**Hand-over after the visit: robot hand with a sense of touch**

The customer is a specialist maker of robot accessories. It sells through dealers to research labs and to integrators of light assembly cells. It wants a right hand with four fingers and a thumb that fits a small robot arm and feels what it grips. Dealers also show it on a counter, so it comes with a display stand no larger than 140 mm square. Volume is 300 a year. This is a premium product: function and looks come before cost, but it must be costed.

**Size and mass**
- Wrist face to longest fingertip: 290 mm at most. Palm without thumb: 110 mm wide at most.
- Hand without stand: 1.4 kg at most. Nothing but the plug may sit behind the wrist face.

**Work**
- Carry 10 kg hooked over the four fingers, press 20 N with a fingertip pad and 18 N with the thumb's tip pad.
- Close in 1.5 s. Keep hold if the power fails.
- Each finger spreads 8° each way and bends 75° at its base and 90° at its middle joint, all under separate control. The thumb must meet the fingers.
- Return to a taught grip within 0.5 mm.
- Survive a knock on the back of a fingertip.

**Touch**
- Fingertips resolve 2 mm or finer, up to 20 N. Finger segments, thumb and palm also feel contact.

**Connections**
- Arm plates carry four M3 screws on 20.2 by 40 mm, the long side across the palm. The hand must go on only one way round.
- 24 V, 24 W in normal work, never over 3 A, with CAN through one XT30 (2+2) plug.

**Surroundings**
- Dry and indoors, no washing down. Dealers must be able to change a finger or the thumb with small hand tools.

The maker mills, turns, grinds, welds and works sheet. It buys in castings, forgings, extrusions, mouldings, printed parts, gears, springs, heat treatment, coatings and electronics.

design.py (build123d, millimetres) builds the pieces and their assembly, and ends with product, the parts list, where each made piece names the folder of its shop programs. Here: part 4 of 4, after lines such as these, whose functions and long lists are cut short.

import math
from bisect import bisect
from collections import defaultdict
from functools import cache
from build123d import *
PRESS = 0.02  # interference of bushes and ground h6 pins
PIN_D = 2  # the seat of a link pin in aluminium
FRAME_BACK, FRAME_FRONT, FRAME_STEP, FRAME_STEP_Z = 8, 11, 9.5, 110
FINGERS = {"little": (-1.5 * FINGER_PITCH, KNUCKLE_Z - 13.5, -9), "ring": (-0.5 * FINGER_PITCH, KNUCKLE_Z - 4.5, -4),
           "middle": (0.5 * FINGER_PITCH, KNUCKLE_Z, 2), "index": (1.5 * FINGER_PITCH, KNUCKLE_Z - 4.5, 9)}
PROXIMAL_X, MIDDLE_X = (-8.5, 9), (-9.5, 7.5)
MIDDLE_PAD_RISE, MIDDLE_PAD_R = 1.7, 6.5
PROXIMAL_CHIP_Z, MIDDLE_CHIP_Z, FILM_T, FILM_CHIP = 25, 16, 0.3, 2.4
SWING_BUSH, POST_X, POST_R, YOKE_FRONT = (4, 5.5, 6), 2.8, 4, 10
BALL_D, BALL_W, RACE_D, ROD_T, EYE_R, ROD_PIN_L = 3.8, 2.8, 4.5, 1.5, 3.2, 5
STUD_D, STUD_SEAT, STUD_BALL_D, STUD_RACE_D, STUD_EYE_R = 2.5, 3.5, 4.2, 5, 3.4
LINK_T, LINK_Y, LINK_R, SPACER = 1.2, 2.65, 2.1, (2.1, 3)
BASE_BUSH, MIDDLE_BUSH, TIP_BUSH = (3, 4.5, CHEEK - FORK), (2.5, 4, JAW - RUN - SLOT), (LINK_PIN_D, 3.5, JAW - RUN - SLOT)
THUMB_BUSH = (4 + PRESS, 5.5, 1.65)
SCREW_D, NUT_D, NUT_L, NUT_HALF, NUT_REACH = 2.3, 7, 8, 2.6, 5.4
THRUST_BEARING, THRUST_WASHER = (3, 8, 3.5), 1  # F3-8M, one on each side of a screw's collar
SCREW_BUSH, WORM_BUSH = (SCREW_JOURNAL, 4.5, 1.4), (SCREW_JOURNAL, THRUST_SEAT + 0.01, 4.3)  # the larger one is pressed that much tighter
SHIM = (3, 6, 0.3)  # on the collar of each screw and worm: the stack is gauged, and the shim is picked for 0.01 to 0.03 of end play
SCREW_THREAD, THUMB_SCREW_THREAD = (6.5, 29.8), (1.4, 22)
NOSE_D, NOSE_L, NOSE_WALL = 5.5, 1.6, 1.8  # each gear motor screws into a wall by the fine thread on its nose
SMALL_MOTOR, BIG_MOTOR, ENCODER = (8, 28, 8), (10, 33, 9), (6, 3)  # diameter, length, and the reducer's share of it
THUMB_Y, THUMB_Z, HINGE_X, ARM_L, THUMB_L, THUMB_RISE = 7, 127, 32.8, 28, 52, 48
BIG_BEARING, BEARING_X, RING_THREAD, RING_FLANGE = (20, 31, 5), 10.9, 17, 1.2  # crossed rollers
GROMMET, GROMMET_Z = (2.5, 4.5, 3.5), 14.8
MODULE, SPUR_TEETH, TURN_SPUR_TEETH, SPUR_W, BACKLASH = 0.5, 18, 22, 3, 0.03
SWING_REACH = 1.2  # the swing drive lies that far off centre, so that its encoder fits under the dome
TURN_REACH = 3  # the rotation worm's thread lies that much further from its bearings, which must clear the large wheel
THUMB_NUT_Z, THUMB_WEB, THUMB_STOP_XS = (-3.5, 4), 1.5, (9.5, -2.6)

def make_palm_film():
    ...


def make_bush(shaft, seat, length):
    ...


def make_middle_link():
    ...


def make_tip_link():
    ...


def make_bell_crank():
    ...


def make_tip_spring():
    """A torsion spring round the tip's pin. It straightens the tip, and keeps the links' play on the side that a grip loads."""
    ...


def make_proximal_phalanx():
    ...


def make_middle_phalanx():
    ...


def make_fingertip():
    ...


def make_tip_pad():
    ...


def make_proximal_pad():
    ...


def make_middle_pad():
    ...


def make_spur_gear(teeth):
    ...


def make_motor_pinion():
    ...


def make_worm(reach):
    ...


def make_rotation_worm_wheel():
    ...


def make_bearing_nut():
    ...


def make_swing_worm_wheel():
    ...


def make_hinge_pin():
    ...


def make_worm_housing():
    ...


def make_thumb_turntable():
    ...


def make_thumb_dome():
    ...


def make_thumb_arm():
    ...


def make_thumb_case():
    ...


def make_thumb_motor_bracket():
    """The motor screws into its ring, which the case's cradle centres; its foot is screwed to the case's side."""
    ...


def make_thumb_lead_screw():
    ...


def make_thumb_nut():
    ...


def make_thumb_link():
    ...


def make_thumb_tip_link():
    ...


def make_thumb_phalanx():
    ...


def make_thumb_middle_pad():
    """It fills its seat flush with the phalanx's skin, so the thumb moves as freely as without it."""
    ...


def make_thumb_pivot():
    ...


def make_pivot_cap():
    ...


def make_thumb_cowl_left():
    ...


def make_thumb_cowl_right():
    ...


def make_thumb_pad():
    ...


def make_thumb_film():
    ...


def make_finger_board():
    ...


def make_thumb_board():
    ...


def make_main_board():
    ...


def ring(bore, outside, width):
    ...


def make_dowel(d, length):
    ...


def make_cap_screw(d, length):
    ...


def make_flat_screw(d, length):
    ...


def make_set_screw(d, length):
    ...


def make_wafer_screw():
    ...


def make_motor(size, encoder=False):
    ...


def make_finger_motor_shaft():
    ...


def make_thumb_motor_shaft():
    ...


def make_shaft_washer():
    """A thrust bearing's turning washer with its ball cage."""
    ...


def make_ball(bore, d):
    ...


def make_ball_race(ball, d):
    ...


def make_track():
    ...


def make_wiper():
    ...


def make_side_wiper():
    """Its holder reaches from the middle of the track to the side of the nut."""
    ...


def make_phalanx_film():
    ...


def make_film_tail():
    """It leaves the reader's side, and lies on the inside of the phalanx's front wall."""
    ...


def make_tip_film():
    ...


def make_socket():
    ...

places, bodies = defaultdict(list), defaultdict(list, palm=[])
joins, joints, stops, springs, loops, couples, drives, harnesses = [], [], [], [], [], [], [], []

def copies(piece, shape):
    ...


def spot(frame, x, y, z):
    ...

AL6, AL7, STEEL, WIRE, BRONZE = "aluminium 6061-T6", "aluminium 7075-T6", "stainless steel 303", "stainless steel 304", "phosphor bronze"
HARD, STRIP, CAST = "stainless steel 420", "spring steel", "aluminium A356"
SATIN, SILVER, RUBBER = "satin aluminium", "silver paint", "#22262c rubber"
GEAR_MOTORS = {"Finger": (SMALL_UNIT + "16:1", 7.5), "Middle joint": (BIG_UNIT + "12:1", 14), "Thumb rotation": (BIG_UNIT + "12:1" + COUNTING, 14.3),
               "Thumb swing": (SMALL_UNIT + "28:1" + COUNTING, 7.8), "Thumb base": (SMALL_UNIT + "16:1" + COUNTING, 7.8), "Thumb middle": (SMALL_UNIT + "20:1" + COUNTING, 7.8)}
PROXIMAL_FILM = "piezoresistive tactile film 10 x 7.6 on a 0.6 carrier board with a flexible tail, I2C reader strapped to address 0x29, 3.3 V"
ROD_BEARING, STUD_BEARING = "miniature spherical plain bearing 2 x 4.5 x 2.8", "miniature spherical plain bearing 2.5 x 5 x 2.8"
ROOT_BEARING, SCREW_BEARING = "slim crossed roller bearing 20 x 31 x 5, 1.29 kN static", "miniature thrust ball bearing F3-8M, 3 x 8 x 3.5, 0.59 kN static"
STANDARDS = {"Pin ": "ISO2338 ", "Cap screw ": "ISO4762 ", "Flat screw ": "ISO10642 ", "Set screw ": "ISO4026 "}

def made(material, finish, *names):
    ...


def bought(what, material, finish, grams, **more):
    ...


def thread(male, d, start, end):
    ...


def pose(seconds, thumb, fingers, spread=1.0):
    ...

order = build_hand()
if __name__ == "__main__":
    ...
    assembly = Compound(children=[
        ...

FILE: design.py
        *copies("Base bush", make_bush(*BASE_BUSH)),  # Base bush
        *copies("Middle bush", make_bush(*MIDDLE_BUSH)),  # Middle bush
        *copies("Tip bush", make_bush(*TIP_BUSH)),  # Tip bush
        *copies("Thumb bush", make_bush(*THUMB_BUSH)),  # Thumb bush
        *copies("Screw bush", make_bush(*SCREW_BUSH)),  # Screw bush
        *copies("Worm bush", make_bush(*WORM_BUSH)),  # Worm bush
        *copies("Link spacer", ring(*SPACER, 2 * LINK_Y)),  # Link spacer
        *copies("Crank spacer", ring(*SPACER, BALL_W)),  # Crank spacer
        *copies("Tip spring", make_tip_spring()),  # Tip spring
        *copies("Bell crank", make_bell_crank()),  # Bell crank
        *copies("Middle link", make_middle_link()),  # Middle link
        *copies("Tip link", make_tip_link()),  # Tip link
        *copies("Proximal phalanx", make_proximal_phalanx()),  # Proximal phalanx
        *copies("Middle phalanx", make_middle_phalanx()),  # Middle phalanx
        *copies("Fingertip", make_fingertip()),  # Fingertip
        *copies("Proximal pad", make_proximal_pad()),  # Proximal pad
        *copies("Middle pad", make_middle_pad()),  # Middle pad
        *copies("Tip pad", make_tip_pad()),  # Tip pad
        *copies("Spur gear", make_spur_gear(SPUR_TEETH)),  # Spur gear
        *copies("Rotation gear", make_spur_gear(TURN_SPUR_TEETH)),  # Rotation gear
        *copies("Motor pinion", make_motor_pinion()),  # Motor pinion
        *copies("Worm", make_worm(SWING_REACH)),  # Worm
        *copies("Rotation worm", make_worm(TURN_REACH)),  # Rotation worm
        *copies("Rotation worm wheel", make_rotation_worm_wheel()),  # Rotation worm wheel
        *copies("Swing worm wheel", make_swing_worm_wheel()),  # Swing worm wheel
        *copies("Bearing nut", make_bearing_nut()),  # Bearing nut
        *copies("Worm housing", make_worm_housing()),  # Worm housing
        *copies("Thumb turntable", make_thumb_turntable()),  # Thumb turntable
        *copies("Thumb dome", make_thumb_dome()),  # Thumb dome
        *copies("Thumb arm", make_thumb_arm()),  # Thumb arm
        *copies("Hinge pin", make_hinge_pin()),  # Hinge pin
        *copies("Thumb case", make_thumb_case()),  # Thumb case
        *copies("Thumb lead screw", make_thumb_lead_screw()),  # Thumb lead screw
        *copies("Thumb nut", make_thumb_nut()),  # Thumb nut
        *copies("Thumb motor bracket", make_thumb_motor_bracket()),  # Thumb motor bracket
        *copies("Thumb link", make_thumb_link()),  # Thumb link
        *copies("Thumb tip link", make_thumb_tip_link()),  # Thumb tip link
        *copies("Thumb phalanx", make_thumb_phalanx()),  # Thumb phalanx
        *copies("Thumb pivot", make_thumb_pivot()),  # Thumb pivot
        *copies("Pivot cap", make_pivot_cap()),  # Pivot cap
        *copies("Thumb cowl left", make_thumb_cowl_left()),  # Thumb cowl left
        *copies("Thumb cowl right", make_thumb_cowl_right()),  # Thumb cowl right
        *copies("Thumb pad", make_thumb_pad()),  # Thumb pad
        *copies("Thumb middle pad", make_thumb_middle_pad()),  # Thumb middle pad
        *copies("Finger board", make_finger_board()),  # Finger board
        *copies("Thumb board", make_thumb_board()),  # Thumb board
        *copies("Main board", make_main_board()),  # Main board
        *copies("Finger gear motor", make_motor(SMALL_MOTOR)),  # Finger gear motor
        *copies("Finger gear motor shaft", make_finger_motor_shaft()),  # Finger gear motor shaft
        *copies("Middle joint gear motor", make_motor(BIG_MOTOR)),  # Middle joint gear motor
        *copies("Middle joint gear motor shaft", make_finger_motor_shaft()),  # Middle joint gear motor shaft
        *copies("Thumb rotation gear motor", make_motor(BIG_MOTOR, encoder=True)),  # Thumb rotation gear motor
        *copies("Thumb rotation gear motor shaft", make_thumb_motor_shaft()),  # Thumb rotation gear motor shaft
        *copies("Thumb swing gear motor", make_motor(SMALL_MOTOR, encoder=True)),  # Thumb swing gear motor
        *copies("Thumb swing gear motor shaft", make_thumb_motor_shaft()),  # Thumb swing gear motor shaft
        *copies("Thumb base gear motor", make_motor(SMALL_MOTOR, encoder=True)),  # Thumb base gear motor
        *copies("Thumb base gear motor shaft", make_thumb_motor_shaft()),  # Thumb base gear motor shaft
        *copies("Thumb middle gear motor", make_motor(SMALL_MOTOR, encoder=True)),  # Thumb middle gear motor
        *copies("Thumb middle gear motor shaft", make_thumb_motor_shaft()),  # Thumb middle gear motor shaft
        *copies("Shim", ring(*SHIM)),  # Shim
        *copies("Thrust bearing housing washer", ring(THRUST_BEARING[0] + 0.2, THRUST_BEARING[1], THRUST_WASHER - PRESS)),  # Thrust bearing housing washer
        *copies("Thrust bearing shaft washer", make_shaft_washer()),  # Thrust bearing shaft washer
        *copies("Crossed roller bearing outer ring", ring(25.5, *BIG_BEARING[1:])),  # Crossed roller bearing outer ring
        *copies("Crossed roller bearing inner ring", ring(BIG_BEARING[0], 25.4, BIG_BEARING[2])),  # Crossed roller bearing inner ring
        *copies("Swing bush", ring(SWING_BUSH[0] + 0.03, SWING_BUSH[1] + 2 * PRESS, SWING_BUSH[2])),  # Swing bush
        *copies("Rod bearing ball", make_ball(PIN_D, BALL_D)),  # Rod bearing ball
        *copies("Rod bearing race", make_ball_race(BALL_D, RACE_D)),  # Rod bearing race
        *copies("Knuckle bearing ball", make_ball(STUD_D, STUD_BALL_D)),  # Knuckle bearing ball
        *copies("Knuckle bearing race", make_ball_race(STUD_BALL_D, STUD_RACE_D)),  # Knuckle bearing race
        *copies("Potentiometer track", make_track()),  # Potentiometer track
        *copies("Potentiometer wiper", make_wiper()),  # Potentiometer wiper
        *copies("Potentiometer side wiper", make_side_wiper()),  # Potentiometer side wiper
        *copies("Tip tactile array", make_tip_film()),  # Tip tactile array
        *copies("Proximal tactile film", make_phalanx_film()),  # Proximal tactile film
        *copies("Proximal film tail", make_film_tail()),  # Proximal film tail
        *copies("Middle tactile film", make_phalanx_film()),  # Middle tactile film
        *copies("Thumb tactile film", make_thumb_film()),  # Thumb tactile film
        *copies("Palm tactile film", make_palm_film()),  # Palm tactile film
        *copies("Wrist socket", make_socket()),  # Wrist socket
        *copies("Grommet", ring(GROMMET[0], GROMMET[1] + 0.4, GROMMET[2])),  # Grommet
        *copies("Knuckle screw", make_wafer_screw()),  # Knuckle screw
        *copies("Hardened pin 2.5x16", make_dowel(2.5, 16)),  # Hardened pin 2.5x16
        *copies("Hardened pin 3x16", make_dowel(3, 16)),  # Hardened pin 3x16
        *copies("Pin 3x4", make_dowel(3, 4)),  # Pin 3x4
        *copies("Pin 3x8", make_dowel(3, 8)),  # Pin 3x8
        *copies("Set screw M2x3", make_set_screw(2, 3)),  # Set screw M2x3
        *copies("Cap screw M1.6x4", make_cap_screw(1.6, 4)),  # Cap screw M1.6x4
        *copies("Cap screw M2x5", make_cap_screw(2, 5)),  # Cap screw M2x5
        *copies("Cap screw M2x6", make_cap_screw(2, 6)),  # Cap screw M2x6
        *copies("Cap screw M2x10", make_cap_screw(2, 10)),  # Cap screw M2x10
        *copies("Cap screw M3x8", make_cap_screw(3, 8)),  # Cap screw M3x8
        *copies("Cap screw M3x40", make_cap_screw(3, 40)),  # Cap screw M3x40
        *copies("Flat screw M2x4", make_flat_screw(2, 4)),  # Flat screw M2x4
        *copies("Flat screw M2x5", make_flat_screw(2, 5)),  # Flat screw M2x5
        *copies("Flat screw M2x8", make_flat_screw(2, 8)),  # Flat screw M2x8
        *copies("Flat screw M3x12", make_flat_screw(3, 12)),  # Flat screw M3x12
    ])

    pieces = {
        **made(AL6, SATIN, "Stand base", "Wrist adapter", "Wrist flange", "Collar", "Thumb dome", "Pivot cap"),
        **made(CAST, SILVER, "Back shell", "Palm shell", "Knuckle cover"),
        **made("PA12", SILVER, "Thumb cowl left", "Thumb cowl right"),
        **made("acrylic", "glossy black plastic", "Stand plate"),
        **made("PA12", "black plastic", "Pedestal"),
        **made(AL7, SATIN, "Palm frame", "Drive case", "Motor block", "Proximal phalanx", "Middle phalanx", "Fingertip", "Worm housing",
               "Thumb turntable", "Thumb arm", "Thumb case", "Thumb motor bracket", "Thumb phalanx"),
        **made("silicone", RUBBER, "Palm pad", "Proximal pad", "Middle pad", "Tip pad", "Thumb middle pad"),
        **made("rubber NBR", RUBBER, "Thumb pad"),
        **made(STEEL, "stainless steel", "Bearing nut", "Thumb pivot", "Wiper pin", "Link spacer", "Crank spacer"),
        **made(HARD, "stainless steel", "Worm", "Rotation worm", "Knuckle yoke", "Knuckle stud", "Knuckle pin", "Swing pin", "Hinge pin", "Rod pin",
               "Link pin 6", "Link pin 8", "Link pin 11", "Link pin 12", "Link pin 16"),
        **made(BRONZE, "bronze", "Drive nut", "Thumb nut", "Rotation worm wheel", "Swing worm wheel", "Screw gland",
               "Base bush", "Middle bush", "Tip bush", "Thumb bush", "Screw bush", "Worm bush"),
        **made(STRIP, "steel", "Tip spring"),
        **made(WIRE, "stainless steel", "Lead screw", "Thumb lead screw"),
        **made(STRIP, "nickel", "Push rod", "Crank rod", "Bell crank", "Middle link", "Tip link", "Thumb link", "Thumb tip link"),
        **made("brass C360", "brass", "Spur gear", "Rotation gear", "Motor pinion"),
        **made("FR4", "green plastic", "Finger board", "Thumb board", "Main board"),
        **{f"{kind} gear motor": bought(unit, "steel", "steel", grams, threads=[thread(True, NOSE_D, [0, 0, 0], [0, 0, NOSE_L])]) for kind, (unit, grams) in GEAR_MOTORS.items()},
        **{f"{kind} gear motor shaft": bought(unit, "steel", "steel", 0.2) for kind, (unit, _) in GEAR_MOTORS.items()},
        "Shim": bought("precision shim 3 x 6, picked from 0.15 to 0.45 thick in steps of 0.02, hard stainless", "stainless steel", "steel", 0.05),
        "Thrust bearing housing washer": bought(SCREW_BEARING, "bearing steel", "ground steel", 0.3),
        "Thrust bearing shaft washer": bought(SCREW_BEARING, "bearing steel", "ground steel", 0.55),
        "Crossed roller bearing outer ring": bought(ROOT_BEARING, "bearing steel", "ground steel", 8.3),
        "Crossed roller bearing inner ring": bought(ROOT_BEARING, "bearing steel", "ground steel", 6.5),
        "Swing bush": bought("wrapped composite bush 4 x 5.5 x 6", "mild steel strip with sintered bronze and PTFE lining", "tin-plated steel", 0.5),
        "Rod bearing ball": bought(ROD_BEARING, "stainless steel", "chrome", 0.14),
        "Rod bearing race": bought(ROD_BEARING, "stainless steel", "steel", 0.06),
        "Knuckle bearing ball": bought(STUD_BEARING, "stainless steel", "chrome", 0.15),
        "Knuckle bearing race": bought(STUD_BEARING, "stainless steel", "steel", 0.07),
        "Potentiometer track": bought("linear potentiometer element 10 k, 20 x 3, surface mount", "FR4", "black plastic", 0.06),
        "Potentiometer wiper": bought("multi-finger potentiometer wiper in its holder", "PBT", "white plastic", 0.03),
        "Potentiometer side wiper": bought("multi-finger potentiometer wiper in a holder with a side foot", "PBT", "white plastic", 0.03),
        "Tip tactile array": bought("piezoresistive tactile array 6 x 12, 9.6 x 14.4, 20 N, I2C reader strapped to address 0x28, 3.3 V", "polyimide", "#b9772b plastic", 0.15),
        "Proximal tactile film": bought(PROXIMAL_FILM, "FR4", "#b9772b plastic", 0.16),
        "Proximal film tail": bought(PROXIMAL_FILM, "polyimide", "#b9772b plastic", 0.03, flexible=True),
        "Middle tactile film": bought("piezoresistive tactile film 10 x 7.6 on a 0.6 carrier board, I2C reader strapped to address 0x2A, 3.3 V", "FR4", "#b9772b plastic", 0.16),
        "Thumb tactile film": bought("thermoformed piezoresistive tactile film, thumb, I2C reader strapped to address 0x2B, 3.3 V", "polyimide", "#b9772b plastic", 0.3),
        "Palm tactile film": bought("thermoformed piezoresistive tactile film, palm, I2C reader strapped to address 0x2C, 3.3 V", "polyimide", "#b9772b plastic", 1.8),
        "Wrist socket": bought("XT30 (2+2) panel socket, 15 A: CAN low, CAN high, ground, 24 V", "PA6", "black plastic", 2),
        "Grommet": bought("split silicone cable grommet 2.5 x 4.5 x 3.5", "silicone", "black rubber", 0.05),
        "Knuckle screw": bought("wafer head socket screw M2 x 4, head 6.4, class 12.9", "alloy steel", "nickel", 0.25, threads=[thread(True, 2, [0, 0, 0], [0, 0, -4])]),
        **{name: {"bought": name.replace(kind, standard)} for name in places for kind, standard in STANDARDS.items() if name.startswith(kind)},
        **{name: {"bought": "hardened dowel pin {} m6 x {}, steel, ISO 8734".format(*name.split()[-1].split("x")), "material": "bearing steel", "finish": "ground steel"}
           for name in places if name.startswith("Hardened pin")},
    }
    pieces["Tip spring"]["flexible"] = True
    pieces["Thumb nut"]["threads"] = [thread(False, SCREW_D, *([0, 0, z] for z in THUMB_NUT_Z))]
    pieces["Drive nut"]["threads"] = [thread(False, SCREW_D, [0, 0, 0], [0, 0, -NUT_L])]
    pieces["Lead screw"]["threads"] = [thread(True, SCREW_D, *([0, 0, z] for z in SCREW_THREAD))]
    pieces["Thumb lead screw"]["threads"] = [thread(True, SCREW_D, *([0, 0, z] for z in THUMB_SCREW_THREAD))]
    pieces["Bearing nut"]["threads"] = [thread(True, RING_THREAD, [0, 0, -1.5], [0, 0, -6])]
    pieces["Palm frame"]["threads"] = [thread(False, RING_THREAD, [FRAME_BACK, THUMB_Y, THUMB_Z], [BEARING_X + BIG_BEARING[2] - 0.2, THUMB_Y, THUMB_Z])]

    product = {
        "name": "Five-finger dexterous robot hand with tactile skin",
        "yearly": 300,
        "pieces": pieces,
        "bodies": bodies,
        "joins": joins,
        "joints": joints,
        "stops": stops,
        "springs": springs,
        "loops": loops,
        "couples": couples,
        "drives": drives,
        "tools": [{"on": f"Middle pad-{k}", "at": spot(place, MIDDLE_X[1] + MIDDLE_PAD_RISE, 0, MIDDLE_CHIP_Z), "payload_kg": 10 / len(FINGERS)}  # 10 kg hang on the four fingers
                  for k, place in enumerate(places["Middle pad"], 1)],
        "harnesses": harnesses,
        "order": order,
        "show": [pose(0.8, (0, 85, -12, 0), [(1, 1)] * 4, 1.1),
                 pose(0.7, (35, 85, -12, 0), [(4, 4)] * 4, 0),
                 pose(1.2, (0, 85, -12, 0), [(70, 85)] * 4, 0),
                 pose(1, (0, 80, -12, 40), [(5, 5)] * 4, 0),
                 pose(1.3, (-1, 24, 24.3, 0), [(4, 6), (10, 12), (20, 20), (55, 22)], 0),
                 pose(1.1, (0, 0, 0, 0), [(0, 0)] * 4)],
        "spec": {"grams": 1100 + 750, "volts": 24, "watts": 24,  # the stand's 750 g are an estimate
                 "loads": [{"on": "Fingertip-5", "newtons": 20, "way": [-1, 0, 0]}, {"on": "Fingertip-1", "newtons": 18, "way": [0.74, 0, -0.67]}]},
    }
